A toy brand sells metal construction sets and has them made under contract. For its next set, which builds six models, it needs a gantry crane for children from eight years up. The child builds the crane with simple hand tools, then plays with it on a table: pushes the trolley along the bridge, winds a hook up and down by hand, and lets go of the crank without the load running down. A driver's cab with dummy lamps travels with the trolley. There is no motor or battery.

The pieces must combine with the brand's existing sets and serve other models where they can. They are packed loose in the brand's standard tray. The crane will be used indoors, built and taken apart many times, and picked up carelessly.

| Item | Target or limit |
|---|---|
| Volume | 20,000 sets a year |
| Load on the hook | 100 g in play, held with the crank released; 3 N proof load |
| Trolley travel | at least 210 mm |
| Hook lift | at least 80 mm |
| Built size, length x depth x height | at most 400 x 120 x 250 mm |
| Mass | at most 450 g |
| Longest loose piece | 165 mm (tray) |
| Stability | stands unloaded on a 10° slope, tilted across the bridge |
| Push on top of the cab, from front or back, trolley held | 5 N without lasting bend |
| Existing system | 10 mm hole grid, M4 screws, 4 mm shafts |
| Safety | EN 71-1, no sharp edges or points |
| Works cost of the crane's pieces | at most €8 |

# The design

**What the loads ask**

The forces are small. The hook pulls 1 N in play and 3 N at proof. With a trolley and cab of about 170 g, the bridge carries at most 1.7 + 3 = 4.7 N. Strength will rarely decide a size. Play in the joints, tipping and clearances will.

**A bridge that fits the tray**

The trolley could hang from one beam or ride on two rails. Lifting or pressing the crank twists the trolley about the bridge, and one narrow beam resists that badly. Two rails, 33 mm apart between centres, give it a base and let the cord fall between them.

A one-piece rail of about 300 mm doesn't fit the 165 mm tray. Each rail is therefore two 15-hole strips, 149.8 mm long, butted on a 6-hole splice strip. Pairs of 13-hole strips would cut the travel to 199 mm. With 17 holes a strip is 169.8 mm long, too long for the tray.

The rails are 10 x 1 mm steel on edge. Even if one rail took the whole 4.7 N at the middle of its 290 mm, it would see 4.7 x 290 / 4 = 341 N mm. At a hole the section modulus is 15.3 mm³, so the stress is 22 MPa.

Screws can't close the splice. A pan head has a radius of 4 mm and is 3.1 mm high, but the wheel flange passes 3.7 mm above the hole's centre and the trolley wall 2.5 mm outside the splice. Push rivets with heads of 3.6 mm radius, 2 mm high, pass both as drawn, by 0.1 and 0.5 mm; tolerances and side play have still to be set against that. Each is a slit PA6 sleeve locked by an acetal pin, and needs no tool.

**Legs and feet**

Each leg is two 0.8 mm plates lapped by one hole row: the lower tapers from 51 to 30 mm, the upper is 30 mm wide. A single 130 mm plate would fit the tray but suit fewer models. Two slotted angles join the leg to a channel foot, 70 mm deep.

On a 10° slope the feet's contact edges decide. The frame has 210 g, centred about 75 mm up, and the trolley with its cab 170 g at about 168 mm. The crane's centre of gravity is then (210 x 75 + 170 x 168) / 380 = 117 mm up, and the cab puts it about 3 mm behind the middle. Feet of five holes would bear 24.2 mm either side of the middle and allow (24.2 - 3) / tan 10° = 120 mm, which leaves nothing for play in the joints. The feet therefore have seven holes. Their corners have a radius of only 0.8 mm, so they bear 34.2 mm either side and allow (34.2 - 3) / tan 10° = 177 mm. This also makes the crane harder to tip with the crank.

Thicker sheet would feel more solid, but at 1.5 mm throughout the sheet pieces alone would weigh an estimated 460 g. Plates stay at 0.8 mm and strips at 1.0 mm.

**Keeping the trolley on its rails**

Four acetal wheels run dry on 4 mm steel axles. Their groove root takes rail and splice side by side. Rolling needs about 0.2 x 2.7 N x 2 / 5.5 = 0.2 N, which a finger gives easily.

Pulling the crank up with 1.1 N, about 65 mm from the rear rail, makes 71 N mm. Trolley and play load hold it down with at most 2.7 x 17 = 46 N mm, so the front wheels would lift. Round spacers on the four cradle screws reach to 0.15 mm under the rails and stop this. They also make the end stops work: a wheel's inner rim meets the round lug of the end bracket, and would have to rise more than 1 mm to climb it. The nuts alone would end 2 mm from the cradle's inner face and miss the rail, which begins 2.7 mm from it.

**A winch that holds when the child lets go**

The cord's working layer lies at a radius of 5.1 mm. The drum therefore sees 5 N mm in play and 15 N mm at proof, and winds 32 mm a turn.

A ratchet would hold any load, but the child must release it to lower, and then the load runs. A friction brake works both ways without a lever. A stainless spring in the drum's hub, compressed from 11 to 6 mm at 1.2 N/mm, gives 6 N. It pinches the rear bearing plate between a steel washer and a soft TPE ring. With friction of 0.6 and 0.2 at radii of 3.8 and 3.1 mm it holds 6 x (0.6 x 3.8 + 0.2 x 3.1) = 17 N mm.

The crank has a throw of 20 mm, so it needs 17 / 20 = 0.85 N empty and 22 / 20 = 1.1 N with 100 g. The crane tips backwards when the handle is lifted with about 1.4 N empty (3.7 N x 31 / 82, with the cab's pull to the rear counted) and 1.8 N loaded. A 10 mm throw would double the crank force and tip the crane. The other hand should steady it in any case.

A hexagon on the shaft drives the drum. An E-clip behind the soft ring takes a pull on the crank, and the drum's hub meets the washer after 0.3 mm of push.

**The cab on one post**

The cab sits above the winch and must clear it, so one bent strip behind the winch carries it. A 5 N push on the roof screw, 64.6 mm above the post's foot, makes 323 N mm. At 10 x 1.2 mm (2.4 mm³) that is 135 MPa, and the cab's weight adds to a push from the back. The softest DC01 yields at 140 MPa, so no margin is sure. A 1.0 mm strip would reach 194 MPa. The post's tie strip sits on two collars screwed to the axles' rear ends. Each axle's tip locks on its collar's upright screw.

**Processes at 20,000 a year**

This volume pays for dies and moulds. The 18 sheet shapes are stamped from DC01 and zinc plated. Flat pieces are blanked; bent ones keep an inner radius of 0.8 mm. They are tumbled, except the rails, whose burr side is ground. Wheels, pulley, drum, spacers and collars are moulded in acetal; drum, spacers and collars have draft, and slides form the grooves of wheels and pulley. Winch shaft and crank handle are headed from C10C wire; the axles are cut from it and threaded. The crank hub is die-cast zinc, because it carries a thread and a riveted spigot.

The cost aim favours few tools. One short channel is both cradle and cab back, and one U bracket is used five times.

Bought parts are 37 M4 pan head screws in four lengths, 41 thin nuts, a set screw, a washer, an E-clip and 0.8 mm braided polyester cord. The cord is the only flexible line. It passes the cradle's middle hole.

**Order of building**

Feet, rails and trolley are built first. The rails slide in under the wheels, and only then do the end brackets close the bridge, since they are the stops. The upper leg plates follow and are screwed to the lower ones. The cab comes on next, when the axles are turned into its collars, and the hook is tied on last. The crank arrives riveted. Everything else comes apart again; a push on a rivet pin's tip frees it.

**Check against the brief**

- Volume: dies and moulds suit it, but their yearly output isn't worked out yet.
- 100 g held: 17 against 5 N mm by calculation; to be tested.
- 3 N proof: the rails are far from yield. The brake has only 17 against 15 N mm, and on oily faces the load would creep down. It needs a stronger spring, within the crank force that tips the crane. To be tested.
- Travel: met, 239 mm.
- Lift: met, 93 mm.
- Size: met, 364 x 103 x 223 mm over feet, crank, cab post and roof screw.
- Mass: met by estimate, about 380 g from the pieces' volumes. To be weighed.
- Longest loose piece: met, 149.8 mm.
- 10° slope: met by calculation, with the centre of gravity 117 mm up where the feet allow 177 mm; to be tested.
- 5 N on the cab: to be tested. The post's full section reaches 135 of 140 MPa before the cab's weight is added, so it must be thicker or of stronger steel; its screwed lug, the tie strip and the collar locks are not worked out, and must be before release.
- Existing system: met; the 10 mm grid on plates and flat strips, M4 threads and 4 mm shafts.
- EN 71-1: to be tested.
- Cost: not costed, so the €8 stays open until every piece is priced. Shared pieces, stamping and moulding serve it.
- Repeated building and careless lifting: not shown. Wear of rivet sleeves and collar threads, and a lift by the cab, are to be tested.

Weak spots still open: rivet play lets the bridge sag a little at the splice, and the legs can lean; how far is to be calculated. The trolley has no lock, so a finger must keep it from rolling while the crank turns; the brand must be asked if that will do. The cab's post stands on a single screw and can be knocked askew; it needs a second.

design.py (build123d, millimetres) builds the pieces and their assembly, and ends with product, the parts list, where each made piece names the folder of its shop programs. Its other words: bodies: what moves as one, the first standing still; joins: how the copies of a body hold; joints: a tree, each at 0 in the pose drawn; holds_by: the pair that keeps a setting, or hand, or load; stops: copies that meet at the end of a range; couples: gears, screws, belts and cables; springs: their two ends; cables: drawn only; order: each copy with the way it comes from, and how far; show: about six seconds of the product at work; in_place: wound, tied or threaded where it sits; carries: the load of its use; yearly: how many are made in a year; spec: the ratings, loads, sizes and flows of such a product; drives: what moves each axis; tools: tool points with their payload. Part 1 of 2:

FILE: design.py
"""Hand-worked gantry crane of a metal construction kit: two legs, twin rails, and a trolley with winch and cab."""

from math import cos, radians, sin, sqrt, tan

from build123d import *


# The kit's system
PITCH = 10
EDGE = PITCH / 2  # last hole to the end of a strip or plate
HOLE = 4.3  # passes M4 screws and 4 mm shafts
THREAD, THREAD_PITCH = 4, 0.7  # M4
SHAFT = 4
PLATE, STRIP = 0.8, 1  # sheet thicknesses
BEND_R = 0.8
CORNER_R = 2
BUTT_GAP = 0.2  # flat strips are so much short of the grid, so that two lie end to end
SIDES = (-1, 1)

# Channels, brackets and plates
CHANNEL_W, CHANNEL_H = 41, 16
FLANGE_HOLE = CHANNEL_H - EDGE
FOOT_HOLES, SHORT_CHANNEL_HOLES = 7, 3  # five holes would leave the feet no margin on a slope of 10 degrees
FOOT_CORNER_R = 0.8  # less than the kit's other corners, so that the feet bear on more of their length
BRACKET_W, LUG_HOLE = 32, 6
ANGLE_HOLE, ANGLE_SLOT = 7, (6, 10.5)
LEG_ROWS, LEG_COLUMNS, LEG_BASE_COLUMNS, LEG_BASE_W = 7, 3, 5, 51
RAIL_HOLES, SPLICE_HOLES, TIE_HOLES = 15, 6, 5
WALL_COLUMNS, WALL_ROWS = 5, 3

# Push rivet: a slit sleeve snaps through two sheets, and a coloured pin locks its four legs. Depths count from the outer sheet's face.
SLEEVE_D, SLEEVE_LENGTH, SLEEVE_SLIT = 4.25, 4.8, 1
SLEEVE_FLANGE_D, SLEEVE_FLANGE_T = 6.6, 0.6
CATCH_D, CATCH_AT = 4.6, (1.95, 2.25)  # a ramp of 30 degrees behind two strips
FLARE_D, FLARE_AT, LEG_TIP_D = 4.9, 3.5, 3.7
LIP_D, LIP_RAMP_AT, LIP_AT = 2.3, 3.8, (4.4, 4.6)  # the legs' lips drop into the pin's neck
PIN_D, PIN_LENGTH = 2.9, 7
PIN_HEAD_D, PIN_HEAD_TOP, PIN_HEAD_SIDE = 7.2, 2, 1.3
PIN_CROSS = (4, 0.8, 0.4)  # length, width, depth

# Running gear
RUNNING_BORE, END_PLAY = 4.2, 0.2
WHEEL_D, WHEEL_W, WHEEL_MOUTH, WHEEL_RIM_R = 13.6, 6.6, 3.6, 0.7  # the outer flange passes over the splice's rivets; the inner one meets the bracket's lug with its rim
WHEEL_ROOT_D, WHEEL_ROOT_W = 11, 2.5  # the groove's root
RING_D, RING_W, RING_BORE = 11, 5, 3.5  # the bore before it is stretched over a shaft
AXLE_LENGTH, AXLE_THREAD = 63, 11.5  # the wheels run on the plain shank
SPACER_D, SPACER_BORE, SPACER_LENGTH = 8.8, 4.1, 4  # on the cradle's screws, just under the rails
COLLAR_D, COLLAR_H, COLLAR_FLAT, COLLAR_FLAT_AT = 10, 8, 7, 5.1
DRAFT, LEAD_IN, ROD_CHAMFER = 1, 0.3, 0.4

# Winch
WINCH_SHAFT_LENGTH = 62
CORE_D, CORE_LENGTH, CORE_DRAFT = 8, 17, 0.5  # under the cord
CROWN_D, CROWN_T, CROWN_TEETH, TOOTH_H, TOOTH_L, TOOTH_W = 22, 2, 20, 3, 2.5, 2
DRUM_HUB_D, SPRING_POCKET_D = 10, 7.2
HEX_AF, HEX_LENGTH, SOCKET_AF, SOCKET_DEPTH = 5, 3.5, 5.1, 4  # a collar on the shaft drives the drum, which slips on by hand
ANCHOR_D, ANCHOR_AT, STOPPER_D = 1.5, 7, 2.2
PULLEY_D, PULLEY_ROOT_D, PULLEY_W, PULLEY_MOUTH, PULLEY_RECESS_D, PULLEY_WEB = 23, 19.5, 6, 3, 14, 2.5
ARM_T, THROW = 1.2, 2 * PITCH
HUB_D, HUB_BORE, HUB_LENGTH, HUB_PAD_W, HUB_PAD_AT = 10, 4.1, 6.5, 7, 6.1
SPIGOT_D, SPIGOT_FLAT, HUB_RIM_D, HUB_RIM_H = 6.6, 2.9, 7.6, 0.8
RIVET_PLAY = 0.15  # spigot and tail are so much under their holes until riveting swells them
HANDLE_D, HANDLE_LENGTH, HANDLE_NOSE_R = 4, 25, 1.5
TAIL_D, TAIL_HEAD_D, TAIL_HEAD_H = 2.8, 4, 0.7
CORD_D, CORD_RIPPLE, INNER_TURNS, OUTER_TURNS = 0.8, 0.05, 21, 18
HOOK_T, EYE_D, BOWL_D, BOWL_INNER_D, BOWL_DROP = 1.5, 9.6, 10, 5, 15
HOOK_NECK, HOOK_POINT, HOOK_SLANT = (-2, -5.3), (4.4, -11.6), 28
KNOT_TOP = 8

# Brake: a spring in the drum's hub pinches the rear plate with 6 N between a washer and a soft ring, which a clip backs. It holds 17 N mm;
# 100 g on the hook pull with 5, and 300 g with 15. The crank needs 0.85 N empty and 1.1 N with 100 g, and the crane tips at 1.4 and 1.8 N.
# The trolley has no lock: a finger keeps it from rolling while the crank turns.
SPRING_WIRE, SPRING_D, SPRING_COILS, SPRING_FREE, SPRING_FITTED = 0.6, 6.8, 4, 11, 6
HUB_GAP = 0.3  # a push on the crank ends with the drum's hub on the washer
GROOVE_D, GROOVE_W, GROOVE_LAND = 3.2, 0.65, 1  # for a DIN 6799 clip, size 3.2, which takes a pull on the crank

# Cab
POST_T, POST_H, POST_HOLE = 1.2, 22, 9.5  # the lower lug's hole lies so far in front of the back
TAB_HOLE = 8  # from the post's top to the lower of the two holes in its tab
CAB_SIDE_HOLES, CAB_FRONT_R, CAB_PILLAR = 4, 65, 4.5
WINDOW_TOP, WINDOW_PEAK, WINDOW_STEP, WINDOW_R = 22, 25, (23.5, 26.5), 1.5
ROOF_BACK, ROOF_FRONT, ROOF_LENGTH, ROOF_SLOPE = 47, 17.5, 30, 17
ROOF_BEND_AT, ROOF_FIRST_HOLE = 5.2, 5.5  # from the strip's first hole to its bend, and on to the second hole
REFLECTOR_W, REFLECTOR_H, REFLECTOR_LIP = 12, 3, 8.2
LAMP_TILT = 32

# Bought fasteners: ISO 7045, ISO 4035, ISO 4026, ISO 7089, DIN 6799
HEAD_D, HEAD_H, NUT_AF, NUT_H, SET_SCREW_LENGTH = 8, 3.1, 7, 2, 4
WASHER_D, WASHER_T = 9, 0.8
CLIP_D, CLIP_T, CLIP_MOUTH = 7, 0.6, 2.7

# Places in the frame
LEG_SPAN = (LEG_ROWS - 1) * PITCH
LEG_Z = CHANNEL_H + ANGLE_HOLE
LAP_Z = LEG_Z + LEG_SPAN
RAIL_Z = LAP_Z + LEG_SPAN
RAIL_Y = BRACKET_W / 2  # a rail's inner face
RAIL_END_X = RAIL_HOLES * PITCH - EDGE
LEG_X = RAIL_END_X + LUG_HOLE
ANGLE_X = LEG_X + PLATE - STRIP
ANGLE_Y = (LEG_BASE_COLUMNS - 1) * PITCH / 2
FOOT_X = ANGLE_X + ANGLE_SLOT[1]

# Places in the trolley
AXLE_X = (WALL_COLUMNS - 1) * PITCH / 2
AXLE_Z = RAIL_Z + EDGE + WHEEL_ROOT_D / 2
WHEEL_Y = RAIL_Y + STRIP
WALL_Y = CHANNEL_W / 2
BEARING_Y = WALL_Y + PLATE
WINCH_Z = AXLE_Z + PITCH
CRADLE_SCREW_Z = AXLE_Z - (WALL_ROWS - 1) * PITCH
CRADLE_Z = CRADLE_SCREW_Z - FLANGE_HOLE
CROWN_Y = 8.5
PULLEY_Y = CROWN_Y - CORE_LENGTH
CRANK_Y = -34
WASHER_Y = BEARING_Y - WASHER_T
SPRING_Y = WASHER_Y - SPRING_FITTED
CLIP_Y = BEARING_Y + PLATE + RING_W
SHAFT_END_Y = CLIP_Y + CLIP_T + GROOVE_LAND
HEX_FROM = SHAFT_END_Y - PULLEY_Y - SOCKET_DEPTH  # from the shaft's rear end
KNURL = (GROOVE_LAND + GROOVE_W + 0.5, SHAFT_END_Y - BEARING_Y - PLATE - 1)  # under the brake's ring
COLLAR_Y = 33
TIE_Z = AXLE_Z + COLLAR_H / 2
WIND_R = CORE_D / 2 + 1.4 * CORD_D
HOOK_Z, HOOK_TURN = 70, -50

# Places in the cab
POST_Y = COLLAR_Y + POST_HOLE
POST_TOP = TIE_Z + STRIP + POST_H
CAB_Y = 28  # the reflectors stand 1.7 clear of the pulley, and their bar 2 clear of the cord
CAB_Z = POST_TOP + TAB_HOLE + PITCH  # the middle of its back
POST_REACH = POST_Y - CAB_Y
CAB_SCREW_Y = CAB_Y - PLATE - LUG_HOLE
ROOF_Y, ROOF_Z = CAB_Y - FLANGE_HOLE, CAB_Z + CHANNEL_W / 2

X, Y, Z = Vector(1, 0, 0), Vector(0, 1, 0), Vector(0, 0, 1)


def row(count):
    """Places of count holes on the grid, about their middle."""
    return [(k - (count - 1) / 2) * PITCH for k in range(count)]


# Outlines and hole patterns
LOWER_LEG_OUTLINE = [(-LEG_BASE_W / 2, -EDGE), (LEG_BASE_W / 2, -EDGE), (LEG_COLUMNS * EDGE, LEG_SPAN + EDGE), (-LEG_COLUMNS * EDGE, LEG_SPAN + EDGE)]
LOWER_LEG_HOLES = [(x, 0) for x in row(LEG_BASE_COLUMNS)] + [(x, k * PITCH) for k in range(1, LEG_ROWS) for x in row(LEG_COLUMNS)]
ROOF_OUTLINE = [(-ROOF_BACK / 2, -EDGE), (ROOF_BACK / 2, -EDGE), (ROOF_FRONT / 2, ROOF_LENGTH - EDGE), (-ROOF_FRONT / 2, ROOF_LENGTH - EDGE)]
ROOF_HOLES = [(x, y) for y in (0, PITCH) for x in row(3)] + [(0, 2 * PITCH)]
CAB_SPAN = (CAB_SIDE_HOLES - 1) * PITCH
CAB_SIDE_HOLE_PLACES = [(k * PITCH, CAB_SPAN) for k in range(CAB_SIDE_HOLES)] + [(0, PITCH), (0, 2 * PITCH)] + [(k * PITCH, 0) for k in range(3)]
ROOF_SLANT = Plane((0, ROOF_BEND_AT, 0), x_dir=X, z_dir=(0, sin(radians(ROOF_SLOPE)), cos(radians(ROOF_SLOPE))))
ROOF_STRIP_END = ROOF_FIRST_HOLE + PITCH + EDGE


def u_section(width, height, thickness):
    """A U across Y, its back on z = 0."""
    with BuildSketch(Plane.YZ) as section:
        Rectangle(width, height, align=(Align.CENTER, Align.MIN))
        with Locations((0, thickness)):
            Rectangle(width - 2 * thickness, height, align=(Align.CENTER, Align.MIN), mode=Mode.SUBTRACT)
        outside, inside = section.vertices().group_by(Axis.Y)[:2]
        fillet(inside, BEND_R)
        fillet(section.vertices().group_by(Axis.Y)[0], BEND_R + thickness)
    return section.sketch


def flat_strip(holes):
    with BuildPart() as strip:
        with BuildSketch():
            SlotOverall(holes * PITCH - BUTT_GAP, PITCH, rotation=90)
            with GridLocations(PITCH, PITCH, 1, holes):
                Circle(HOLE / 2, mode=Mode.SUBTRACT)
        extrude(amount=STRIP)
    return strip.part


def flat_plate(columns, rows):
    with BuildPart() as plate:
        with BuildSketch():
            RectangleRounded(columns * PITCH, rows * PITCH, CORNER_R)
            with GridLocations(PITCH, PITCH, columns, rows):
                Circle(HOLE / 2, mode=Mode.SUBTRACT)
        extrude(amount=PLATE)
    return plate.part


def channel(holes, corner):
    section = u_section(CHANNEL_W, CHANNEL_H, PLATE)
    with BuildPart() as part:
        extrude(section, amount=holes * PITCH / 2, both=True)
        fillet(part.edges().filter_by(Axis.Y).group_by(Axis.Z)[-1], corner)
        with GridLocations(PITCH, PITCH, holes, 3):
            Hole(HOLE / 2)
        with BuildSketch(Plane.XZ):
            with Locations([(x, FLANGE_HOLE) for x in row(holes)]):
                Circle(HOLE / 2)
        extrude(amount=CHANNEL_W, both=True, mode=Mode.SUBTRACT)
    return part.part


def make_foot():
    return channel(FOOT_HOLES, FOOT_CORNER_R)


def make_short_channel():
    return channel(SHORT_CHANNEL_HOLES, CORNER_R)


def make_u_bracket():
    section = u_section(BRACKET_W, LUG_HOLE + EDGE, STRIP)
    with BuildPart() as bracket:
        extrude(section, amount=EDGE, both=True)
        with BuildSketch(Plane.XZ):
            SlotCenterToCenter(2 * LUG_HOLE, PITCH, rotation=90)
            with Locations((0, LUG_HOLE)):
                Circle(HOLE / 2, mode=Mode.SUBTRACT)
        extrude(amount=BRACKET_W, both=True, mode=Mode.INTERSECT)
        with GridLocations(PITCH, PITCH, 1, LEG_COLUMNS):
            Hole(HOLE / 2)
    return bracket.part


def make_cab_post():
    """The plain back lies on z = 0. The lug at -Y stands on the tie strip; the other ends in a tab for two screws in the cab's back."""
    half, tab_holes = POST_H / 2, [POST_H / 2 + TAB_HOLE + k * PITCH for k in (0, 1)]
    with BuildPart() as post:
        with BuildSketch(Plane.YZ) as section:
            outside = [(-half, 0), (half, 0), (half - POST_T, POST_REACH)]
            inside = [(POST_T - half, POST_T), (half - POST_T, POST_T), (half, POST_REACH - POST_T)]
            Polygon((-half, POST_HOLE + EDGE), outside[0], outside[1], inside[2], (tab_holes[1] + EDGE, POST_REACH - POST_T), (tab_holes[1] + EDGE, POST_REACH),
                    outside[2], inside[1], inside[0], (POST_T - half, POST_HOLE + EDGE), align=None)
            for corners, radius in ((inside, BEND_R), (outside, BEND_R + POST_T)):
                fillet([section.vertices().sort_by_distance((*corner, 0))[0] for corner in corners], radius)
        extrude(amount=EDGE, both=True)
        with BuildSketch(Plane.XZ):
            with Locations((0, POST_HOLE + EDGE)):
                Rectangle(2 * PITCH, PITCH)
            with Locations((0, POST_HOLE)):
                Circle(EDGE, mode=Mode.SUBTRACT)
                Circle(HOLE / 2)
        extrude(amount=POST_H, mode=Mode.SUBTRACT)
        with BuildSketch():
            with Locations((0, tab_holes[1] + EDGE)):
                Rectangle(2 * PITCH, PITCH)
            with Locations((0, tab_holes[1])):
                Circle(EDGE, mode=Mode.SUBTRACT)
            with Locations([(0, y) for y in tab_holes]):
                Circle(HOLE / 2)
        extrude(amount=POST_REACH, mode=Mode.SUBTRACT)
    return post.part


def make_rail_strip():
    return flat_strip(RAIL_HOLES)


def make_splice_strip():
    return flat_strip(SPLICE_HOLES)


def make_tie_strip():
    return flat_strip(TIE_HOLES)


def make_upper_leg_plate():
    return flat_plate(LEG_COLUMNS, LEG_ROWS)


def make_trolley_wall():
    return flat_plate(WALL_ROWS, WALL_COLUMNS)


def make_bearing_plate():
    return flat_plate(3, 3)


def make_angle():
    """The slotted leg lies along +Y, the upright stands on y = 0."""
    with BuildPart() as angle:
        with BuildSketch(Plane.YZ) as section:
            Rectangle(ANGLE_SLOT[1] + EDGE, STRIP, align=Align.MIN)
            Rectangle(STRIP, ANGLE_HOLE + EDGE, align=Align.MIN)
            fillet(section.vertices().sort_by_distance((STRIP, STRIP, 0))[0], BEND_R)
            fillet(section.vertices().sort_by_distance((0, 0, 0))[0], BEND_R + STRIP)
        extrude(amount=EDGE, both=True)
        with BuildSketch():
            SlotCenterToCenter(2 * ANGLE_SLOT[1], PITCH, rotation=90)
            with Locations((0, sum(ANGLE_SLOT) / 2)):
                SlotCenterToCenter(ANGLE_SLOT[1] - ANGLE_SLOT[0], HOLE, rotation=90, mode=Mode.SUBTRACT)
        extrude(amount=2 * PITCH, both=True, mode=Mode.INTERSECT)
        with BuildSketch(Plane.XZ):
            SlotCenterToCenter(2 * ANGLE_HOLE, PITCH, rotation=90)
            with Locations((0, ANGLE_HOLE)):
                Circle(HOLE / 2, mode=Mode.SUBTRACT)
        extrude(amount=2 * PITCH, both=True, mode=Mode.INTERSECT)
    return angle.part


def tapered_plate(outline, holes):
    with BuildPart() as plate:
        with BuildSketch() as sketch:
            Polygon(*outline, align=None)
            fillet(sketch.vertices(), CORNER_R)
            with Locations(holes):
                Circle(HOLE / 2, mode=Mode.SUBTRACT)
        extrude(amount=PLATE)
    return plate.part


def make_lower_leg_plate():
    return tapered_plate(LOWER_LEG_OUTLINE, LOWER_LEG_HOLES)


def make_roof_plate():
    return tapered_plate(ROOF_OUTLINE, ROOF_HOLES)


def cab_front(height, inset=0):
    """The point of the cab side's curved front at that height, or of the window's front, inset behind it."""
    return (CAB_SPAN + EDGE - CAB_FRONT_R + sqrt((CAB_FRONT_R - inset) ** 2 - (CAB_SPAN - height) ** 2), height)


def make_cab_side():
    """The origin is the lower rear hole, +X points forward."""
    top = CAB_SPAN + EDGE
    with BuildPart() as side:
        with BuildSketch() as outline:
            with BuildLine():
                Polyline(cab_front(top), (-EDGE, top), (-EDGE, -EDGE), cab_front(-EDGE))
                RadiusArc(cab_front(-EDGE), cab_front(top), -CAB_FRONT_R)
            make_face()
            fillet(outline.vertices(), CORNER_R)
            with Locations(CAB_SIDE_HOLE_PLACES):
                Circle(HOLE / 2, mode=Mode.SUBTRACT)
        extrude(amount=PLATE)
        with BuildSketch() as window:
            with BuildLine():
                Polyline(cab_front(WINDOW_PEAK, CAB_PILLAR), (WINDOW_STEP[1], WINDOW_PEAK), (WINDOW_STEP[0], WINDOW_TOP), (EDGE, WINDOW_TOP), (EDGE, EDGE), cab_front(EDGE, CAB_PILLAR))
                RadiusArc(cab_front(EDGE, CAB_PILLAR), cab_front(WINDOW_PEAK, CAB_PILLAR), CAB_PILLAR - CAB_FRONT_R)
            make_face()
            fillet(window.vertices(), WINDOW_R)
        extrude(amount=PLATE, mode=Mode.SUBTRACT)
    return side.part


def make_roof_strip():
    """The origin is under the first hole; the strip runs along +Y and bends down."""
    knee = (ROOF_BEND_AT, 0)
    slope = radians(ROOF_SLOPE)
    tip = (ROOF_BEND_AT + ROOF_STRIP_END * cos(slope), -ROOF_STRIP_END * sin(slope))
    upper_knee = (ROOF_BEND_AT + STRIP * tan(slope / 2), STRIP)
    with BuildPart() as strip:
        with BuildSketch(Plane.YZ) as section:
            Polygon((-EDGE, 0), knee, tip, (tip[0] + STRIP * sin(slope), tip[1] + STRIP * cos(slope)), upper_knee, (-EDGE, STRIP), align=None)
            fillet(section.vertices().sort_by_distance((*knee, 0))[0], BEND_R)
            fillet(section.vertices().sort_by_distance((*upper_knee, 0))[0], BEND_R + STRIP)
        extrude(amount=EDGE, both=True)
        with BuildSketch():
            with Locations((0, -EDGE)):
                Rectangle(2 * PITCH, PITCH)
            Circle(EDGE, mode=Mode.SUBTRACT)
            Circle(HOLE / 2)
        extrude(amount=STRIP, mode=Mode.SUBTRACT)
        with BuildSketch(ROOF_SLANT):
            with Locations((0, ROOF_STRIP_END)):
                Rectangle(2 * PITCH, PITCH)
            with Locations((0, ROOF_STRIP_END - EDGE)):
                Circle(EDGE, mode=Mode.SUBTRACT)
            with Locations((0, ROOF_FIRST_HOLE), (0, ROOF_FIRST_HOLE + PITCH)):
                Circle(HOLE / 2)
        extrude(amount=2 * STRIP, both=True, mode=Mode.SUBTRACT)
    return strip.part


def make_reflector():
    section = u_section(REFLECTOR_W, REFLECTOR_H, STRIP)
    with BuildPart() as reflector:
        extrude(section, amount=REFLECTOR_LIP / 2, both=True)
        extrude(section.rotate(Axis.Z, 90), amount=REFLECTOR_LIP / 2, both=True)
        Hole(HOLE / 2)
    return reflector.part


def make_rivet_sleeve():
    """The flange bears on z = 0. The legs are ramped both ways: without the pin they give 0.3, and the sleeve goes in with 8 N and out with 17."""
    with BuildPart() as sleeve:
        with BuildSketch(Plane.XZ):
            Polygon((PIN_D / 2 + LEAD_IN, SLEEVE_FLANGE_T), (SLEEVE_FLANGE_D / 2, SLEEVE_FLANGE_T), (SLEEVE_FLANGE_D / 2, 0), (SLEEVE_D / 2, 0), (SLEEVE_D / 2, -CATCH_AT[0]),
                    (CATCH_D / 2, -CATCH_AT[1]), (FLARE_D / 2, -FLARE_AT), (LEG_TIP_D / 2, -SLEEVE_LENGTH), (LIP_D / 2 + SLEEVE_LENGTH - LIP_AT[1], -SLEEVE_LENGTH),
                    (LIP_D / 2, -LIP_AT[1]), (LIP_D / 2, -LIP_AT[0]), (PIN_D / 2, -LIP_RAMP_AT), (PIN_D / 2, SLEEVE_FLANGE_T - LEAD_IN), align=None)
        revolve(axis=Axis.Z)
        for plane in (Plane.XZ, Plane.YZ):
            with BuildSketch(plane):
                RectangleRounded(SLEEVE_SLIT, 2 * SLEEVE_LENGTH, SLEEVE_SLIT / 4, align=(Align.CENTER, Align.MAX))
            extrude(amount=SLEEVE_FLANGE_D, both=True, mode=Mode.SUBTRACT)
    return sleeve.part


def make_snap_pin():
    """In the sleeve's coordinates. It fills the sleeve, so that the legs can't close; a push of about 7 N on its tip frees it, over the 45 degree flank of its neck."""
    length, width, depth = PIN_CROSS
    r, neck = PIN_D / 2, LIP_D / 2
    with BuildPart() as pin:
        with BuildSketch(Plane.XZ) as section:
            with BuildLine():
                Polyline((PIN_HEAD_D / 2, PIN_HEAD_SIDE), (PIN_HEAD_D / 2, SLEEVE_FLANGE_T), (r, SLEEVE_FLANGE_T), (r, -LIP_RAMP_AT), (neck, -LIP_AT[0]), (neck, -LIP_AT[1]),
                         (r, neck - r - LIP_AT[1]), (r, r - PIN_LENGTH))
                TangentArc((r, r - PIN_LENGTH), (0, -PIN_LENGTH), tangent=(0, -1))
                Line((0, -PIN_LENGTH), (0, PIN_HEAD_TOP))
                TangentArc((0, PIN_HEAD_TOP), (PIN_HEAD_D / 2, PIN_HEAD_SIDE), tangent=(1, 0))
            make_face()
            fillet(section.vertices().group_by(Axis.X)[-1].sort_by(Axis.Y)[-1], 0.8)
        revolve(axis=Axis.Z)
        with BuildSketch(Plane.XY.offset(PIN_HEAD_TOP - depth)):
            Rectangle(length, width)
            Rectangle(width, length)
        extrude(amount=depth, mode=Mode.SUBTRACT)
    return pin.part


def make_track_wheel():
    """The groove's root takes rail and splice strip side by side."""
    with BuildPart() as wheel:
        with BuildSketch(Plane.XZ) as section:
            half = [(RUNNING_BORE / 2, WHEEL_W / 2), (WHEEL_D / 2, WHEEL_W / 2), (WHEEL_D / 2, WHEEL_MOUTH / 2), (WHEEL_ROOT_D / 2, WHEEL_ROOT_W / 2)]
            Polygon(*[(r, -z) for r, z in half], *half[::-1], align=None)
            fillet(section.vertices().group_by(Axis.X)[1], 0.3)
            fillet(section.vertices().group_by(Axis.X)[-1], WHEEL_RIM_R)
            chamfer(section.vertices().group_by(Axis.X)[0], LEAD_IN)
        revolve(axis=Axis.Z)
    return wheel.part


def make_pulley():
    """The flat back on z = 0 is the drum's front cheek."""
    middle = PULLEY_W / 2
    with BuildPart() as pulley:
        with BuildSketch(Plane.XZ) as section:
            Polygon((RUNNING_BORE / 2, 0), (PULLEY_D / 2, 0), (PULLEY_D / 2, middle - PULLEY_MOUTH / 2), (PULLEY_ROOT_D / 2, middle - 0.4), (PULLEY_ROOT_D / 2, middle + 0.4),
                    (PULLEY_D / 2, middle + PULLEY_MOUTH / 2), (PULLEY_D / 2, PULLEY_W), (PULLEY_RECESS_D / 2, PULLEY_W), (PULLEY_RECESS_D / 2 - 0.3, PULLEY_WEB), (RUNNING_BORE / 2, PULLEY_WEB), align=None)
            fillet(section.vertices().filter_by_position(Axis.X, RUNNING_BORE, PULLEY_D), 0.6)
            chamfer(section.vertices().group_by(Axis.X)[0], LEAD_IN)
        revolve(axis=Axis.Z)
    return pulley.part


def make_retaining_ring():
    """Soft: its bore is stretched over the kit's 4 mm shaft, and grips it with about 15 N."""
    with BuildPart() as ring:
        with BuildSketch(Plane.XZ) as section:
            Polygon((RING_BORE / 2, 0), (RING_D / 2, 0), (RING_D / 2 - RING_W * tan(radians(DRAFT)), RING_W), (RING_BORE / 2, RING_W), align=None)
            fillet(section.vertices().sort_by(Axis.X)[2:], 0.5)
            chamfer(section.vertices().group_by(Axis.X)[0], 0.6)
        revolve(axis=Axis.Z)
    return ring.part


def make_spacer():
    """The wider end, on z = 0, bears on the cradle."""
    with BuildPart() as spacer:
        with BuildSketch(Plane.XZ) as section:
            Polygon((SPACER_BORE / 2, 0), (SPACER_D / 2, 0), (SPACER_D / 2 - SPACER_LENGTH * tan(radians(DRAFT)), SPACER_LENGTH), (SPACER_BORE / 2, SPACER_LENGTH), align=None)
            chamfer(section.vertices(), LEAD_IN)
        revolve(axis=Axis.Z)
    return spacer.part


def make_set_collar(tapped=True):
    """Tapped through its flat, which looks along +Y."""
    with BuildPart() as collar:
        with BuildSketch():
            Circle(COLLAR_D / 2)
            Rectangle(COLLAR_FLAT, COLLAR_FLAT_AT, align=(Align.CENTER, Align.MIN))
        extrude(amount=COLLAR_H / 2, both=True, taper=DRAFT)
        Hole(RUNNING_BORE / 2)
        if tapped:
            with BuildSketch(Plane.ZX):
                Circle(THREAD / 2)
            extrude(amount=COLLAR_D, mode=Mode.SUBTRACT)
    return collar.part


def make_winch_drum():
    """Core, crown gear and hub in one; the gear's plain face on z = 0 is the rear cheek. The brake's spring lies in the hub, and holds the core's socket on the shaft's hexagon."""
    lean, core_lean = tan(radians(DRAFT)), tan(radians(CORE_DRAFT))
    hub_end, seat, bore = WASHER_Y - HUB_GAP - CROWN_Y, SPRING_Y - CROWN_Y, RUNNING_BORE / 2
    with BuildPart() as drum:
        with BuildSketch(Plane.XZ) as section:
            Polygon((bore + CORE_LENGTH * core_lean, -CORE_LENGTH), (CORE_D / 2 - CORE_LENGTH * core_lean, -CORE_LENGTH), (CORE_D / 2, 0), (CROWN_D / 2, 0), (CROWN_D / 2 - CROWN_T * lean, CROWN_T),
                    (DRUM_HUB_D / 2, CROWN_T), (DRUM_HUB_D / 2 - (hub_end - CROWN_T) * lean, hub_end), (SPRING_POCKET_D / 2 + (hub_end - seat) * lean, hub_end), (SPRING_POCKET_D / 2, seat),
                    (bore + seat * lean, seat), (bore, 0), align=None)
            fillet(section.vertices().sort_by_distance((DRUM_HUB_D / 2, CROWN_T, 0))[0], 0.5)
        revolve(axis=Axis.Z)
        with BuildSketch(Plane.XY.offset(SOCKET_DEPTH - CORE_LENGTH)):
            RegularPolygon(SOCKET_AF / 2, 6, major_radius=False)
        extrude(amount=-SOCKET_DEPTH, taper=-CORE_DRAFT, mode=Mode.SUBTRACT)
        with BuildPart(mode=Mode.PRIVATE) as tooth:
            for height, length, width in ((0, TOOTH_L, TOOTH_W), (0.55 * TOOTH_H, TOOTH_L - 0.2, 0.8 * TOOTH_W), (TOOTH_H, TOOTH_L - 0.6, 0.4 * TOOTH_W)):
                with BuildSketch(Plane.XY.offset(height)):
                    Rectangle(length, width)
            loft()
        with Locations((0, 0, CROWN_T)), PolarLocations((CROWN_D - TOOTH_L) / 2 - 0.1, CROWN_TEETH):
            add(tooth.part)
        with Locations((-ANCHOR_AT, 0)):
            Hole(ANCHOR_D / 2)
    return drum.part


def make_axle():
    with BuildPart() as axle:
        Cylinder(SHAFT / 2, AXLE_LENGTH, align=(Align.CENTER, Align.CENTER, Align.MIN))
        chamfer(axle.edges().filter_by(GeomType.CIRCLE), ROD_CHAMFER)
    return axle.part


def make_winch_shaft():
    """The rear end, with the clip's groove, is on z = 0."""
    with BuildPart() as shaft:
        Cylinder(SHAFT / 2, WINCH_SHAFT_LENGTH, align=(Align.CENTER, Align.CENTER, Align.MIN))
        chamfer(shaft.edges().filter_by(GeomType.CIRCLE), ROD_CHAMFER)
        with BuildSketch(Plane.XY.offset(HEX_FROM)):
            RegularPolygon(HEX_AF / 2, 6, major_radius=False)
        extrude(amount=HEX_LENGTH)
        with BuildSketch(Plane.XY.offset(GROOVE_LAND)):
            Circle(SHAFT)
            Circle(GROOVE_D / 2, mode=Mode.SUBTRACT)
        extrude(amount=GROOVE_W, mode=Mode.SUBTRACT)
    return shaft.part


def make_brake_spring():
    with BuildPart() as spring:
        with BuildSketch():
            Circle(SPRING_D / 2)
            Circle(SPRING_D / 2 - SPRING_WIRE, mode=Mode.SUBTRACT)
        extrude(amount=SPRING_FITTED)
    return spring.part


def spigot_section(play=0):
    # Two flats key the hub in the crank arm
    with BuildSketch() as section:
        Circle((SPIGOT_D - play) / 2)
        Rectangle(SPIGOT_D, 2 * SPIGOT_FLAT - play, mode=Mode.INTERSECT)
    return section.sketch


def make_crank_arm():
    section = spigot_section()
    with BuildPart() as arm:
        with BuildSketch():
            with Locations((0, -THROW / 2)):
                SlotCenterToCenter(THROW, PITCH, rotation=90)
                Circle(HOLE / 2, mode=Mode.SUBTRACT)
            with Locations((0, -THROW)):
                Circle(TAIL_D / 2, mode=Mode.SUBTRACT)
        extrude(amount=ARM_T)
        extrude(section, amount=ARM_T, mode=Mode.SUBTRACT)
    return arm.part


def crank_hub(spigot_length, riveted=False, tapped=True):
    """The shoulder is on z = 0; the pad for the set screw looks along +Y."""
    section = spigot_section(0 if riveted else RIVET_PLAY)
    with BuildPart() as hub:
        with BuildSketch():
            Circle(HUB_D / 2)
            Rectangle(HUB_PAD_W, HUB_PAD_AT, align=(Align.CENTER, Align.MIN))
        extrude(amount=-HUB_LENGTH, taper=DRAFT)
        extrude(section, amount=spigot_length)
        if riveted:
            with Locations((0, 0, spigot_length)):
                Cylinder(HUB_RIM_D / 2, HUB_RIM_H, align=(Align.CENTER, Align.CENTER, Align.MIN))
            fillet(hub.edges().group_by(Axis.Z)[-1], HUB_RIM_H / 2)
        Hole(HUB_BORE / 2)
        chamfer(hub.faces().sort_by(Axis.Z)[0].inner_wires()[0].edges(), LEAD_IN)
        if tapped:
            with BuildSketch(Plane.ZX):
                with Locations((-HUB_LENGTH / 2, 0)):
                    Circle(THREAD / 2)
            extrude(amount=HUB_D, mode=Mode.SUBTRACT)
    return hub.part


def make_crank_hub():
    return crank_hub(ARM_T, riveted=True)


def crank_handle(tail_length, riveted=False):
    """The shoulder is on z = 0."""
    with BuildPart() as handle:
        Cylinder(HANDLE_D / 2, HANDLE_LENGTH, align=(Align.CENTER, Align.CENTER, Align.MIN))
        fillet(handle.edges().sort_by(Axis.Z)[-1], HANDLE_NOSE_R)
        Cylinder((TAIL_D if riveted else TAIL_D - RIVET_PLAY) / 2, tail_length, align=(Align.CENTER, Align.CENTER, Align.MAX))
        if riveted:
            with Locations((0, 0, -tail_length)):
                Cylinder(TAIL_HEAD_D / 2, TAIL_HEAD_H, align=(Align.CENTER, Align.CENTER, Align.MAX))
            fillet(handle.edges().sort_by(Axis.Z)[0], TAIL_HEAD_H - 0.2)
    return handle.part


def make_crank_handle():
    return crank_handle(ARM_T, riveted=True)


def make_hook():
    """The origin is the middle of the eye, and the bowl lies plumb under it."""
    eye, bowl = Vector(0, 0), Vector(0, -BOWL_DROP)
    on = lambda centre, diameter, angle: centre + Vector(diameter / 2, 0).rotate(Axis.Z, angle)
    throat, neck, point = on(eye, EYE_D, -HOOK_SLANT), Vector(HOOK_NECK), Vector(HOOK_POINT)
    with BuildPart() as hook:
        with BuildSketch() as outline:
            with BuildLine():
                ThreePointArc(throat, on(eye, EYE_D, 90), on(eye, EYE_D, 215))
                Polyline(on(eye, EYE_D, 215), neck, on(bowl, BOWL_D, 161))
                ThreePointArc(on(bowl, BOWL_D, 161), on(bowl, BOWL_D, 270), on(bowl, BOWL_D, 10))
                Polyline(on(bowl, BOWL_D, 10), point, on(bowl, BOWL_INNER_D, -HOOK_SLANT))
                ThreePointArc(on(bowl, BOWL_INNER_D, -HOOK_SLANT), on(bowl, BOWL_INNER_D, 270), on(bowl, BOWL_INNER_D, 180 - HOOK_SLANT))
                Line(on(bowl, BOWL_INNER_D, 180 - HOOK_SLANT), throat)
            make_face()
            fillet(outline.vertices().sort_by_distance(neck)[0], 2)
            fillet(outline.vertices().sort_by_distance(point)[0], 0.6)
            Circle(HOLE / 2, mode=Mode.SUBTRACT)
        extrude(amount=HOOK_T)
    return hook.part


# Bought pieces


def make_screw(length):
    """ISO 7045 M4, with its cross recess."""
    with BuildPart() as screw:
        with BuildSketch(Plane.XZ) as section:
            with BuildLine():
                Polyline((0, HEAD_H), (0, -length), (THREAD / 2 - 0.45, -length), (THREAD / 2, 0.45 - length), (THREAD / 2, 0), (HEAD_D / 2, 0), (HEAD_D / 2, HEAD_H - 1))
                TangentArc((0, HEAD_H), (HEAD_D / 2, HEAD_H - 1), tangent=(1, 0))
            make_face()
            fillet(section.vertices().group_by(Axis.X)[-1].sort_by(Axis.Y)[-1], 0.8)
        revolve(axis=Axis.Z)
        with BuildSketch(Plane.XZ, Plane.YZ):
            Polygon((-2.3, HEAD_H), (-0.6, 0.8), (0.6, 0.8), (2.3, HEAD_H), align=None)
        extrude(amount=0.5, both=True, mode=Mode.SUBTRACT)
    return screw.part


def make_nut():
    """ISO 4035 M4; its corners lie on X."""
    with BuildPart() as nut:
        with BuildSketch():
            RegularPolygon(NUT_AF / 2, 6, major_radius=False)
        extrude(amount=NUT_H)
        with BuildSketch(Plane.XZ):
            Polygon((THREAD / 2, 0), (NUT_AF / 2 - 0.1, 0), (NUT_AF / 2 + 0.9, 0.6), (NUT_AF / 2 + 0.9, NUT_H - 0.6), (NUT_AF / 2 - 0.1, NUT_H), (THREAD / 2, NUT_H), align=None)
        revolve(axis=Axis.Z, mode=Mode.INTERSECT)
    return nut.part


def make_set_screw():
    """ISO 4026 M4."""
    with BuildPart() as screw:
        Cylinder(THREAD / 2, SET_SCREW_LENGTH, align=(Align.CENTER, Align.CENTER, Align.MAX))
        chamfer(screw.edges().sort_by(Axis.Z)[0], 0.45)
        with BuildSketch():
            RegularPolygon(1, 6, major_radius=False)
        extrude(amount=-1.5, mode=Mode.SUBTRACT)
    return screw.part


def make_washer():
    """ISO 7089 M4."""
    with BuildPart() as washer:
        Cylinder(WASHER_D / 2, WASHER_T, align=(Align.CENTER, Align.CENTER, Align.MIN))
        Hole(HOLE / 2)
    return washer.part


def make_clip():
    """DIN 6799 3.2; its mouth looks along +X."""
    with BuildPart() as clip:
        with BuildSketch():
            Circle(CLIP_D / 2)
            Circle(GROOVE_D / 2, mode=Mode.SUBTRACT)
            Rectangle(CLIP_D, CLIP_MOUTH, align=(Align.MIN, Align.CENTER), mode=Mode.SUBTRACT)
        extrude(amount=CLIP_T)
    return clip.part


def make_cord_winding():
    """The cord on the drum: one full layer, and a second that has come most of the way back."""
    crests = [WIND_R + CORD_D / 2 if k >= INNER_TURNS - OUTER_TURNS else CORE_D / 2 + CORD_D for k in range(INNER_TURNS)]
    turns = [point for k, r in enumerate(crests) for point in ((r - CORD_RIPPLE, -k * CORD_D), (r, -(k + 0.5) * CORD_D))] + [(crests[-1] - CORD_RIPPLE, -INNER_TURNS * CORD_D)]
    with BuildPart() as winding:
        with BuildSketch(Plane.XZ):
            with BuildLine():
                Spline(turns)
                Polyline(turns[-1], (CORE_D / 2, turns[-1][1]), (CORE_D / 2, 0), turns[0])
            make_face()
        revolve(axis=Axis.Z)
        # Its inner end passes the hole in the crown gear and ends in a stopper knot
        with BuildLine(Plane.XZ) as tail:
            FilletPolyline((-CORE_D / 2 - CORD_D / 2, -0.6 * CORD_D), (-ANCHOR_AT, -0.6 * CORD_D), (-ANCHOR_AT, CROWN_T + CORD_D), radius=0.6 * CORD_D)
        with BuildSketch(Plane(tail.wire() @ 0, z_dir=tail.wire() % 0)):
            Circle(CORD_D / 2)
        sweep(path=tail.wire())
        with Locations((-ANCHOR_AT, 0, CROWN_T + 0.4 * STOPPER_D)):
            Sphere(STOPPER_D / 2)
    return winding.part


def make_cord_knot():
    """A loop through the hook's eye and the hitches above it, in the hook's coordinates."""
    with BuildPart() as knot:
        with BuildLine(Plane.YZ) as loop:
            low, high, side = HOLE / 2 - CORD_D / 2 - 0.05, EYE_D / 2 + CORD_D / 2, HOOK_T / 2 + CORD_D / 2
            FilletPolyline((low, HOOK_T / 2 - side), (high, HOOK_T / 2 - side), (high, HOOK_T / 2 + side), (low, HOOK_T / 2 + side), radius=CORD_D / 2 + 0.05, close=True)
        with BuildSketch(Plane(loop.wire() @ 0, z_dir=loop.wire() % 0)):
            Circle(CORD_D / 2)
        sweep(path=loop.wire())
        with BuildSketch(Plane.XY.offset(HOOK_T / 2)):
            with Locations((0, high)):
                Rectangle(CORD_D * 0.8, KNOT_TOP - high, align=(Align.MIN, Align.MIN))
            with Locations([(CORD_D * 0.9, KNOT_TOP - CORD_D * k) for k in (0.7, 1.6, 2.5)]):
                Circle(CORD_D * 0.6)
        revolve(axis=Axis((0, 0, HOOK_T / 2), Y))
    return knot.part


# Where the copies stand


def at(point, up=Z, along=X):
    """Puts a piece's origin at point, its +Z along up and its +X along along."""
    return Plane(point, x_dir=along, z_dir=up).location

PAIRS = [(a, b) for a in SIDES for b in SIDES]
lamp_way = Vector(0, -cos(radians(LAMP_TILT)), -sin(radians(LAMP_TILT)))
lamp_up = lamp_way.cross(X)
lamp_pivot = Vector(0, CAB_SCREW_Y - 2 * PITCH, CAB_Z - 2 * PITCH)
lamp_bar = lamp_pivot + lamp_way * LUG_HOLE
roof_strip_place = at((0, ROOF_Y, ROOF_Z), Z, -X)
roof_top = Plane(roof_strip_place * ROOF_SLANT.location)
hook_way = X.rotate(Axis.Z, HOOK_TURN)
hook_place = at((0, 0, HOOK_Z), hook_way.cross(Z), hook_way) * Pos(0, 0, -HOOK_T / 2)
crank_place = at((0, CRANK_Y, WINCH_Z), -Y)
drum_place = at((0, CROWN_Y, WINCH_Z), Y)

# Each screw with its nut: seat of the head, the way out, the way of the nut's corners, grip, length
BOLTS = {
    **{("foot", s, k): ((s * FOOT_X, k * ANGLE_Y, CHANNEL_H + STRIP), Z, Y, STRIP + PLATE, 6) for s, k in PAIRS},
    **{("leg", s, k): ((s * (LEG_X + 2 * PLATE), k * ANGLE_Y, LEG_Z), s * X, Y, PLATE + STRIP, 6) for s, k in PAIRS},
    **{("lap", s, k): ((s * (LEG_X + 2 * PLATE), k * PITCH, LAP_Z), s * X, Y, 2 * PLATE, 6) for s, k in PAIRS},
    **{("leg top", s): ((s * (LEG_X + PLATE), 0, RAIL_Z), s * X, Z, PLATE + STRIP, 6) for s in SIDES},
    # The screws in the rails' ends and in the lamp bar are short, so that the rivets' pins pass their tips
    **{("rail", s, k): ((s * RAIL_END_X, k * (RAIL_Y + STRIP), RAIL_Z), k * Y, X, 2 * STRIP, 5) for s, k in PAIRS},
    **{("wall", k): ((0, k * (BEARING_Y + PLATE), AXLE_Z), k * Y, X, 2 * PLATE, 6) for k in SIDES},
    **{("cradle", s, k): ((s * PITCH, k * BEARING_Y, CRADLE_SCREW_Z), k * Y, X, 2 * PLATE + SPACER_LENGTH, 8) for s, k in PAIRS},
    **{("collar", s): ((s * AXLE_X, COLLAR_Y, TIE_Z + STRIP), Z, Y, STRIP + COLLAR_H, 12) for s in SIDES},
    ("post",): ((0, COLLAR_Y, TIE_Z), -Z, X, STRIP + POST_T, 5),
    ("cab back", -1): ((0, CAB_Y - PLATE - STRIP, CAB_Z - PITCH), -Y, X, STRIP + PLATE + POST_T, 6),
    ("cab back", 1): ((0, CAB_Y - PLATE, CAB_Z), -Y, X, PLATE + POST_T, 5),
    **{("cab side", s, k): ((s * (BRACKET_W / 2 + PLATE), CAB_SCREW_Y, CAB_Z + k * PITCH), s * X, Y, PLATE + STRIP, 6) for s, k in PAIRS},
    **{("lamp bar", s): (lamp_pivot + s * (BRACKET_W / 2 + PLATE) * X, s * X, lamp_way, PLATE + STRIP, 5) for s in SIDES},
    ("roof", 1): ((0, ROOF_Y, ROOF_Z + STRIP), Z, Y, STRIP + PLATE, 6),
    ("roof", -1): (roof_top.from_local_coords((0, ROOF_FIRST_HOLE + PITCH, STRIP)), roof_top.z_dir, X, STRIP + PLATE, 6),
}
SCREWS = {length: [key for key, bolt in BOLTS.items() if bolt[4] == length] for length in (5, 6, 8, 12)}
NUTS = {
    **{key: at(Vector(seat) - out * grip, -out, corners) for key, (seat, out, corners, grip, _) in BOLTS.items()},
    # Two nuts, locked against each other, make a head on each axle's front end
    **{("axle", s, n): at((s * AXLE_X, -BEARING_Y - n * NUT_H, AXLE_Z), -Y, (X, Z)[n]) for s in SIDES for n in (0, 1)},
}
# Each cradle screw takes a round spacer, which reaches just under the rail, so that the wheels can't lift off
SPACERS = [at((s * PITCH, k * (WALL_Y - PLATE), CRADLE_SCREW_Z), -k * Y, Z) for s, k in PAIRS]

# Each push rivet: colour of the pin, seat of the sleeve, the way out, the way of a slit
SPLICE_COLOURS = ("Red", "Grey", "Yellow", "Yellow", "Grey", "Red")
PINS = {
    **{("splice", k, n): (SPLICE_COLOURS[n], (x, k * (RAIL_Y + 2 * STRIP), RAIL_Z), k * Y, Z) for k in SIDES for n, x in enumerate(row(SPLICE_HOLES))},
    **{("leg top", s, k): ("Grey", (s * (LEG_X + PLATE), k * PITCH, RAIL_Z), s * X, Y) for s, k in PAIRS},
    **{("wall", k, s): ("Grey", (s * PITCH, k * (BEARING_Y + PLATE), AXLE_Z), k * Y, X) for s, k in PAIRS},
    **{("lamp", s): ("Yellow", lamp_bar + s * PITCH * X + lamp_way * STRIP, lamp_way, X) for s in SIDES},
}
COLOURS = {colour: [key for key, pin in PINS.items() if pin[0] == colour] for colour in SPLICE_COLOURS}

if __name__ == "__main__":
    foot, angle, lower_leg_plate, upper_leg_plate = make_foot(), make_angle(), make_lower_leg_plate(), make_upper_leg_plate()
    u_bracket, rail_strip, splice_strip, short_channel = make_u_bracket(), make_rail_strip(), make_splice_strip(), make_short_channel()
    trolley_wall, bearing_plate, axle, track_wheel = make_trolley_wall(), make_bearing_plate(), make_axle(), make_track_wheel()
    ring, set_collar, cab_side, reflector = make_retaining_ring(), make_set_collar(), make_cab_side(), make_reflector()
    rivet_sleeve, snap_pin, spacer, hex_nut = make_rivet_sleeve(), make_snap_pin(), make_spacer(), make_nut()
    screws = {length: make_screw(length) for length in SCREWS}
    assembly = Compound(children=[
        *[at((s * FOOT_X, 0, CHANNEL_H), -Z, Y) * foot for s in SIDES],  # Foot
        *[at((s * ANGLE_X, k * ANGLE_Y, CHANNEL_H), Z, -s * Y) * angle for s, k in PAIRS],  # Angle
        *[at((s * (LEG_X + PLATE), 0, LEG_Z), s * X, s * Y) * lower_leg_plate for s in SIDES],  # Lower leg plate
        *[at((s * LEG_X, 0, LAP_Z + LEG_SPAN / 2), s * X, s * Y) * upper_leg_plate for s in SIDES],  # Upper leg plate
        *[at((s * LEG_X, 0, RAIL_Z), -s * X, Z) * u_bracket for s in SIDES],  # U bracket
        *[at((s * RAIL_HOLES * EDGE, k * RAIL_Y, RAIL_Z), k * Y, Z) * rail_strip for s, k in PAIRS],  # Rail strip
        *[at((0, k * (RAIL_Y + STRIP), RAIL_Z), k * Y, Z) * splice_strip for k in SIDES],  # Splice strip
        at((0, 0, CRADLE_Z)) * short_channel,  # Short channel-1
        *[at((0, k * WALL_Y, AXLE_Z - PITCH), k * Y, Z) * trolley_wall for k in SIDES],  # Trolley wall
        *[at((0, k * BEARING_Y, AXLE_Z), k * Y, Z) * bearing_plate for k in SIDES],  # Bearing plate
        *[at((s * AXLE_X, COLLAR_Y - THREAD / 2, AXLE_Z), -Y) * axle for s in SIDES],  # Axle
        *[at((s * AXLE_X, k * WHEEL_Y, AXLE_Z), Y) * track_wheel for s, k in PAIRS],  # Track wheel
        *[at((s * AXLE_X, k * (WHEEL_Y - WHEEL_W / 2 - END_PLAY), AXLE_Z), -k * Y) * ring for s, k in PAIRS],  # Retaining ring
        at((0, PULLEY_Y - PULLEY_WEB, WINCH_Z), -Y) * ring,  # Retaining ring-5
        at((0, BEARING_Y + PLATE, WINCH_Z), Y) * ring,  # Retaining ring-6
        at((0, CLIP_Y, WINCH_Z), Y, -Z) * make_clip(),  # Clip-1
        at((0, SPRING_Y, WINCH_Z), Y) * make_brake_spring(),  # Brake spring-1
        at((0, SHAFT_END_Y, WINCH_Z), -Y) * make_winch_shaft(),  # Winch shaft-1
        drum_place * make_winch_drum(),  # Winch drum-1
        drum_place * make_cord_winding(),  # Cord winding-1
        at((0, PULLEY_Y, WINCH_Z), -Y) * make_pulley(),  # Pulley-1
        crank_place * make_crank_arm(),  # Crank arm-1
        crank_place * make_crank_hub(),  # Crank hub-1
        crank_place * Pos(0, -THROW, ARM_T) * make_crank_handle(),  # Crank handle-1
        at((0, CRANK_Y + HUB_LENGTH / 2, WINCH_Z + SHAFT / 2 + SET_SCREW_LENGTH)) * make_set_screw(),  # Set screw-1
        hook_place * make_hook(),  # Hook-1
        hook_place * make_cord_knot(),  # Cord knot-1
        *[at((s * AXLE_X, COLLAR_Y - (RUNNING_BORE - THREAD) / 2, AXLE_Z), Z, -X) * set_collar for s in SIDES],  # Set collar
        at((0, COLLAR_Y, TIE_Z), Z, Y) * make_tie_strip(),  # Tie strip-1
        at((0, POST_Y, POST_TOP - POST_H / 2), -Y) * make_cab_post(),  # Cab post-1
        at((0, CAB_Y, CAB_Z), -Y) * short_channel,  # Short channel-2
        *[at((0, CAB_Y - PLATE, CAB_Z + k * PITCH), -Y, Z) * u_bracket for k in SIDES],  # U bracket
        at(lamp_bar, -lamp_way, lamp_up) * u_bracket,  # U bracket-5
        *[at((s * (BRACKET_W + PLATE) / 2 + PLATE / 2, CAB_SCREW_Y, CAB_Z - 2 * PITCH), -X, -Y) * cab_side for s in SIDES],  # Cab side
        *[at(lamp_bar + s * PITCH * X, lamp_way) * reflector for s in SIDES],  # Reflector
        roof_strip_place * make_roof_strip(),  # Roof strip-1
        roof_top.location * Pos(0, ROOF_FIRST_HOLE, -PLATE) * make_roof_plate(),  # Roof plate-1
        *[at(*PINS[key][1:]) * rivet_sleeve for key in PINS],  # Rivet sleeve
        *[at(*PINS[key][1:]) * snap_pin for key in COLOURS["Red"]],  # Red pin
        *[at(*PINS[key][1:]) * snap_pin for key in COLOURS["Grey"]],  # Grey pin
        *[at(*PINS[key][1:]) * snap_pin for key in COLOURS["Yellow"]],  # Yellow pin
        *[at(*BOLTS[key][:3]) * screws[5] for key in SCREWS[5]],  # Screw M4x5
        *[at(*BOLTS[key][:3]) * screws[6] for key in SCREWS[6]],  # Screw M4x6
        *[at(*BOLTS[key][:3]) * screws[8] for key in SCREWS[8]],  # Screw M4x8
        *[at(*BOLTS[key][:3]) * screws[12] for key in SCREWS[12]],  # Screw M4x12
        *[place * hex_nut for place in NUTS.values()],  # Nut
        *[place * spacer for place in SPACERS],  # Spacer
        at((0, WASHER_Y, WINCH_Z), Y) * make_washer(),  # Washer-1
    ])


# The product


def screw(*key):
    length = BOLTS[key][4]
    return f"Screw M4x{length}-{SCREWS[length].index(key) + 1}"


def nut(*key):
    return f"Nut-{list(NUTS).index(key) + 1}"


def pin(*key):
    colour = PINS[key][0]
    return f"{colour} pin-{COLOURS[colour].index(key) + 1}"


def sleeve(*key):
    return f"Rivet sleeve-{list(PINS).index(key) + 1}"


def one(piece, *sides):
    """The copy on that side, or at that corner."""
    return f"{piece}-{(SIDES.index(sides[0]) if len(sides) == 1 else PAIRS.index(sides)) + 1}"


def fasteners(*tags):
    return [screw(*key) for key in BOLTS if key[0] in tags] + [nut(*key) for key in NUTS if key[0] in tags]


def put(copies, way=None, travel=20):
    return {"put": copies if isinstance(copies, list) else [copies], **({"from": list(way), "travel": travel} if way else {})}


def bolt(*key):
    """The steps for one screw and its nut."""
    _, out, _, grip, length = BOLTS[key]
    return [put(screw(*key), out, length + 1), put(nut(*key), -out, length - grip + 0.2)]


def rivets(*tag):
    """The steps for a row of push rivets: the sleeves, then their pins."""
    keys = [key for key in PINS if key[:len(tag)] == tag]
    return [put([part(*key) for key in keys], PINS[keys[0]][2], PIN_LENGTH + 2) for part in (sleeve, pin)]


def foot_steps(s):
    return [put(one("Lower leg plate", s)), put([one("Angle", s, k) for k in SIDES], -s * X), *bolt("leg", s, -1), *bolt("leg", s, 1),
            put(one("Foot", s), -Z), *bolt("foot", s, -1), *bolt("foot", s, 1)]


def bridge_end_steps(s):
    """The bracket is screwed to the rails before leg plate and rivets come. A common spanner holds each nut from along the rail: its jaws end 1.4 short of the back."""
    return [put(one("U bracket", s), s * X), *bolt("rail", s, -1), *bolt("rail", s, 1), put(one("Upper leg plate", s), s * X), *bolt("leg top", s), *rivets("leg top", s)]


def rail_steps(k):
    return [put(one("Rail strip", -1, k)), put(one("Rail strip", 1, k), X), put(one("Splice strip", k), k * Y), *rivets("splice", k)]


def wall_steps(k):
    return [put(one("Trolley wall", k)), put(one("Bearing plate", k), k * Y), *bolt("wall", k), *rivets("wall", k)]


def cradle_steps(k):
    steps = []
    for s in SIDES:
        screw_step, nut_step = bolt("cradle", s, k)
        steps += [screw_step, put(one("Spacer", s, k), -k * Y, 7), nut_step]
    return steps


def axle_steps(s):
    """The nuts are locked on the bare axle, where a common spanner has room on each side of them."""
    return [put(one("Axle", s)), *[put(nut("axle", s, n), -Y, 14) for n in (0, 1)]]


def steel(name, **more):
    return {name: {"folder": name.lower().replace(" ", "_"), "material": "steel DC01", "finish": "zinc steel", **more}}


def plastic(name, colour, material="acetal (POM)", **more):
    return {name: {"folder": name.lower().replace(" ", "_"), "material": material, "finish": f"{colour} plastic", **more}}


def m4(start, end, male=False):
    return {"male": male, "d": THREAD, "pitch": THREAD_PITCH, "from": list(start), "to": list(end)}


STAMPINGS = ("Foot", "Angle", "Lower leg plate", "Upper leg plate", "U bracket", "Rail strip", "Splice strip", "Short channel", "Trolley wall", "Bearing plate",
             "Crank arm", "Hook", "Tie strip", "Cab post", "Cab side", "Reflector", "Roof strip", "Roof plate")
WHEELS = {corner: f"{'left' if corner[0] < 0 else 'right'} {'front' if corner[1] < 0 else 'rear'} wheel" for corner in PAIRS}
CORD = {"bought": "braided polyester cord 0.8 mm", "material": "polyester cord", "finish": "white fabric"}
# Each way from mid-span, to where the wheels' rims meet the brackets' lugs; the spacers under the rails keep them from climbing these.
TRAVEL = round(RAIL_END_X - AXLE_X - sqrt((WHEEL_D / 2 + EDGE) ** 2 - (AXLE_Z - RAIL_Z) ** 2), 1)
LIFT, LOWER = CRADLE_Z - HOOK_Z - KNOT_TOP - 0.5, HOOK_Z - BOWL_DROP - BOWL_D / 2 - 0.5
CORD_PER_DEGREE = radians(WIND_R)  # 32 mm a turn
CORD_Y = CROWN_Y - (INNER_TURNS - OUTER_TURNS) * CORD_D
PAYLOAD_KG = 0.1

product = {
    "name": "Metal construction kit gantry crane",
    "yearly": 20000,
    "pieces": {
        **{name: piece for stamping in STAMPINGS for name, piece in steel(stamping).items()},
        **steel("Axle", material="cold-heading steel C10C", threads=[m4((0, 0, 0), (0, 0, AXLE_THREAD), True), m4((0, 0, AXLE_LENGTH - AXLE_THREAD), (0, 0, AXLE_LENGTH), True)]),
        **steel("Winch shaft", material="cold-heading steel C10C"),
        **steel("Crank handle", material="cold-heading steel C10C", set=True),
        **steel("Crank hub", material="zinc", finish="zinc", set=True, threads=[m4((0, HUB_PAD_AT, -HUB_LENGTH / 2), (0, SHAFT / 2, -HUB_LENGTH / 2))]),
        **steel("Brake spring", material="stainless steel 304", finish="stainless steel"),
        **plastic("Track wheel", "#3a6a9a"),
        **plastic("Pulley", "#3a6a9a"),
        **plastic("Winch drum", "#36507c"),
        **plastic("Retaining ring", "black", "TPE"),
        **plastic("Spacer", "black"),
        # The axle is the collar's set screw: its tip presses the upright screw against the bore with about 150 N, which takes out the thread's play.
        # The thread strips at 800 N. The two locks bear 480 N mm; the cab asks 15, and lifting the crane by it 155.
        **plastic("Set collar", "black", threads=[m4((0, COLLAR_FLAT_AT, 0), (0, SHAFT / 2, 0))]),
        **plastic("Rivet sleeve", "#b4b8bc", "PA6"),
        **plastic("Red pin", "#b5503f", folder="snap_pin"),
        **plastic("Grey pin", "#94969c", folder="snap_pin"),
        **plastic("Yellow pin", "#d8c060", folder="snap_pin"),
        **{f"Screw M4x{length}": {"bought": f"ISO7045 M4x{length}", "finish": "zinc steel"} for length in SCREWS},
        "Nut": {"bought": "ISO4035 M4", "finish": "zinc steel"},
        "Set screw": {"bought": f"ISO4026 M4x{SET_SCREW_LENGTH}", "finish": "zinc steel"},
        "Washer": {"bought": "ISO7089 M4", "finish": "zinc steel"},
        "Clip": {"bought": f"DIN6799 {GROOVE_D}", "finish": "blackened steel"},
        # Winding, cable and knot are one cord, about 1.2 m long
        "Cord winding": {**CORD, "grams": 0.5},
        "Cord knot": {**CORD, "grams": 0.02},
    },
    "bodies": {
        "frame": ["Foot-1"],
        "trolley": [*[f"{piece}-{n}" for piece in ("Short channel", "Trolley wall", "Bearing plate", "Axle", "Set collar", "Cab side", "Reflector") for n in (1, 2)],
                    *[one(piece, *corner) for piece in ("Retaining ring", "Spacer") for corner in PAIRS],
                    "Tie strip-1", "Cab post-1", "U bracket-3", "U bracket-4", "U bracket-5", "Roof strip-1", "Roof plate-1",
                    *fasteners("wall", "cradle", "axle", "collar", "post", "cab back", "cab side", "lamp bar", "roof"),
                    *[part(*key) for key in PINS if key[0] in ("wall", "lamp") for part in (sleeve, pin)]],
        "winch": ["Winch shaft-1", "Winch drum-1", "Cord winding-1", "Pulley-1", "Retaining ring-5", "Retaining ring-6", "Brake spring-1", "Washer-1", "Clip-1",
                  "Crank arm-1", "Crank hub-1", "Crank handle-1", "Set screw-1"],
        "hook": ["Hook-1", "Cord knot-1"],
        **{name: [one("Track wheel", *corner)] for corner, name in WHEELS.items()},
    },
    "joins": [
        # Each sleeve is snapped through two sheets: its legs catch behind the inner one only, and the outer one lies between that and the flange
        *[[sleeve("splice", k, n), sheet, "snap"] for k in SIDES for n in range(SPLICE_HOLES) for sheet in (one("Splice strip", k), one("Rail strip", -1 if n < 3 else 1, k))],
        *[[sleeve("leg top", s, k), one(sheet, s), "snap"] for s, k in PAIRS for sheet in ("Upper leg plate", "U bracket")],
        *[[sleeve("wall", k, s), one(sheet, k), "snap"] for s, k in PAIRS for sheet in ("Bearing plate", "Trolley wall")],
        *[[sleeve("lamp", s), sheet, "snap"] for s in SIDES for sheet in (one("Reflector", s), "U bracket-5")],
        *[[pin(*key), sleeve(*key), "snap"] for key in PINS],
        *[[one("Retaining ring", s, k), one("Axle", s), "press"] for s, k in PAIRS],
        ["Clip-1", "Winch shaft-1", "snap"],
        ["Retaining ring-5", "Winch shaft-1", "press"],
        ["Retaining ring-6", "Winch shaft-1", "press"],
        ["Crank hub-1", "Crank arm-1", "stake"],
        ["Crank handle-1", "Crank arm-1", "stake"],
        ["Cord winding-1", "Winch drum-1", "linked"],
        ["Cord knot-1", "Hook-1", "tie"],
    ],
    "joints": [
        {"name": "travel", "type": "slide", "on": "frame", "moves": "trolley", "at": [0, 0, RAIL_Z + EDGE], "axis": list(X), "range": [-TRAVEL, TRAVEL]},
        # The crank turns as far as the cord lets it: three turns from the table to the cradle
        {"name": "winch", "type": "hinge", "on": "trolley", "moves": "winch", "at": [0, 0, WINCH_Z], "axis": list(-Y), "holds_by": ["Retaining ring-6", "Bearing plate-2"]},
        # The hook also swings and twists on its single cord
        {"name": "hoist", "type": "cord", "on": "trolley", "moves": "hook", "at": [0, 0, CRADLE_Z], "axis": list(-Z), "range": [-LIFT, LOWER]},
        *[{"name": name, "type": "hinge", "on": "trolley", "moves": name, "at": [s * AXLE_X, k * WHEEL_Y, AXLE_Z], "axis": list(Y)} for (s, k), name in WHEELS.items()],
    ],
    "stops": [{"joint": "travel", "at": s * TRAVEL, "between": [one("Track wheel", s, -1), one("U bracket", s)]} for s in SIDES],
    "couples": [
        {"follows": "hoist", "drive": "winch", "ratio": CORD_PER_DEGREE, "drum": "Winch drum-1"},
        # A wheel rolls on both strips of its rail and on the splice between them
        *[{"follows": name, "drive": "travel", "friction": True, "between": [one("Track wheel", *corner), one("Rail strip", *corner)]} for corner, name in WHEELS.items()],
    ],
    "springs": [{"copy": "Brake spring-1", "from": ["winch", [0, SPRING_Y, WINCH_Z]], "to": ["winch", [0, WASHER_Y, WINCH_Z]]}],
    # The crane has no supply, motor, board or sensor: its one cable is the hoist cord.
    "cables": [{"d": CORD_D, "finish": "white fabric", "through": [
        ["trolley", [-WIND_R, CORD_Y, WINCH_Z], [WIND_R, -CORD_Y, CRADLE_Z - WINCH_Z]],
        ["trolley", [0, 0, CRADLE_Z], list(-Z)],
        ["hook", [0, 0, HOOK_Z + KNOT_TOP], list(-Z)]]}],
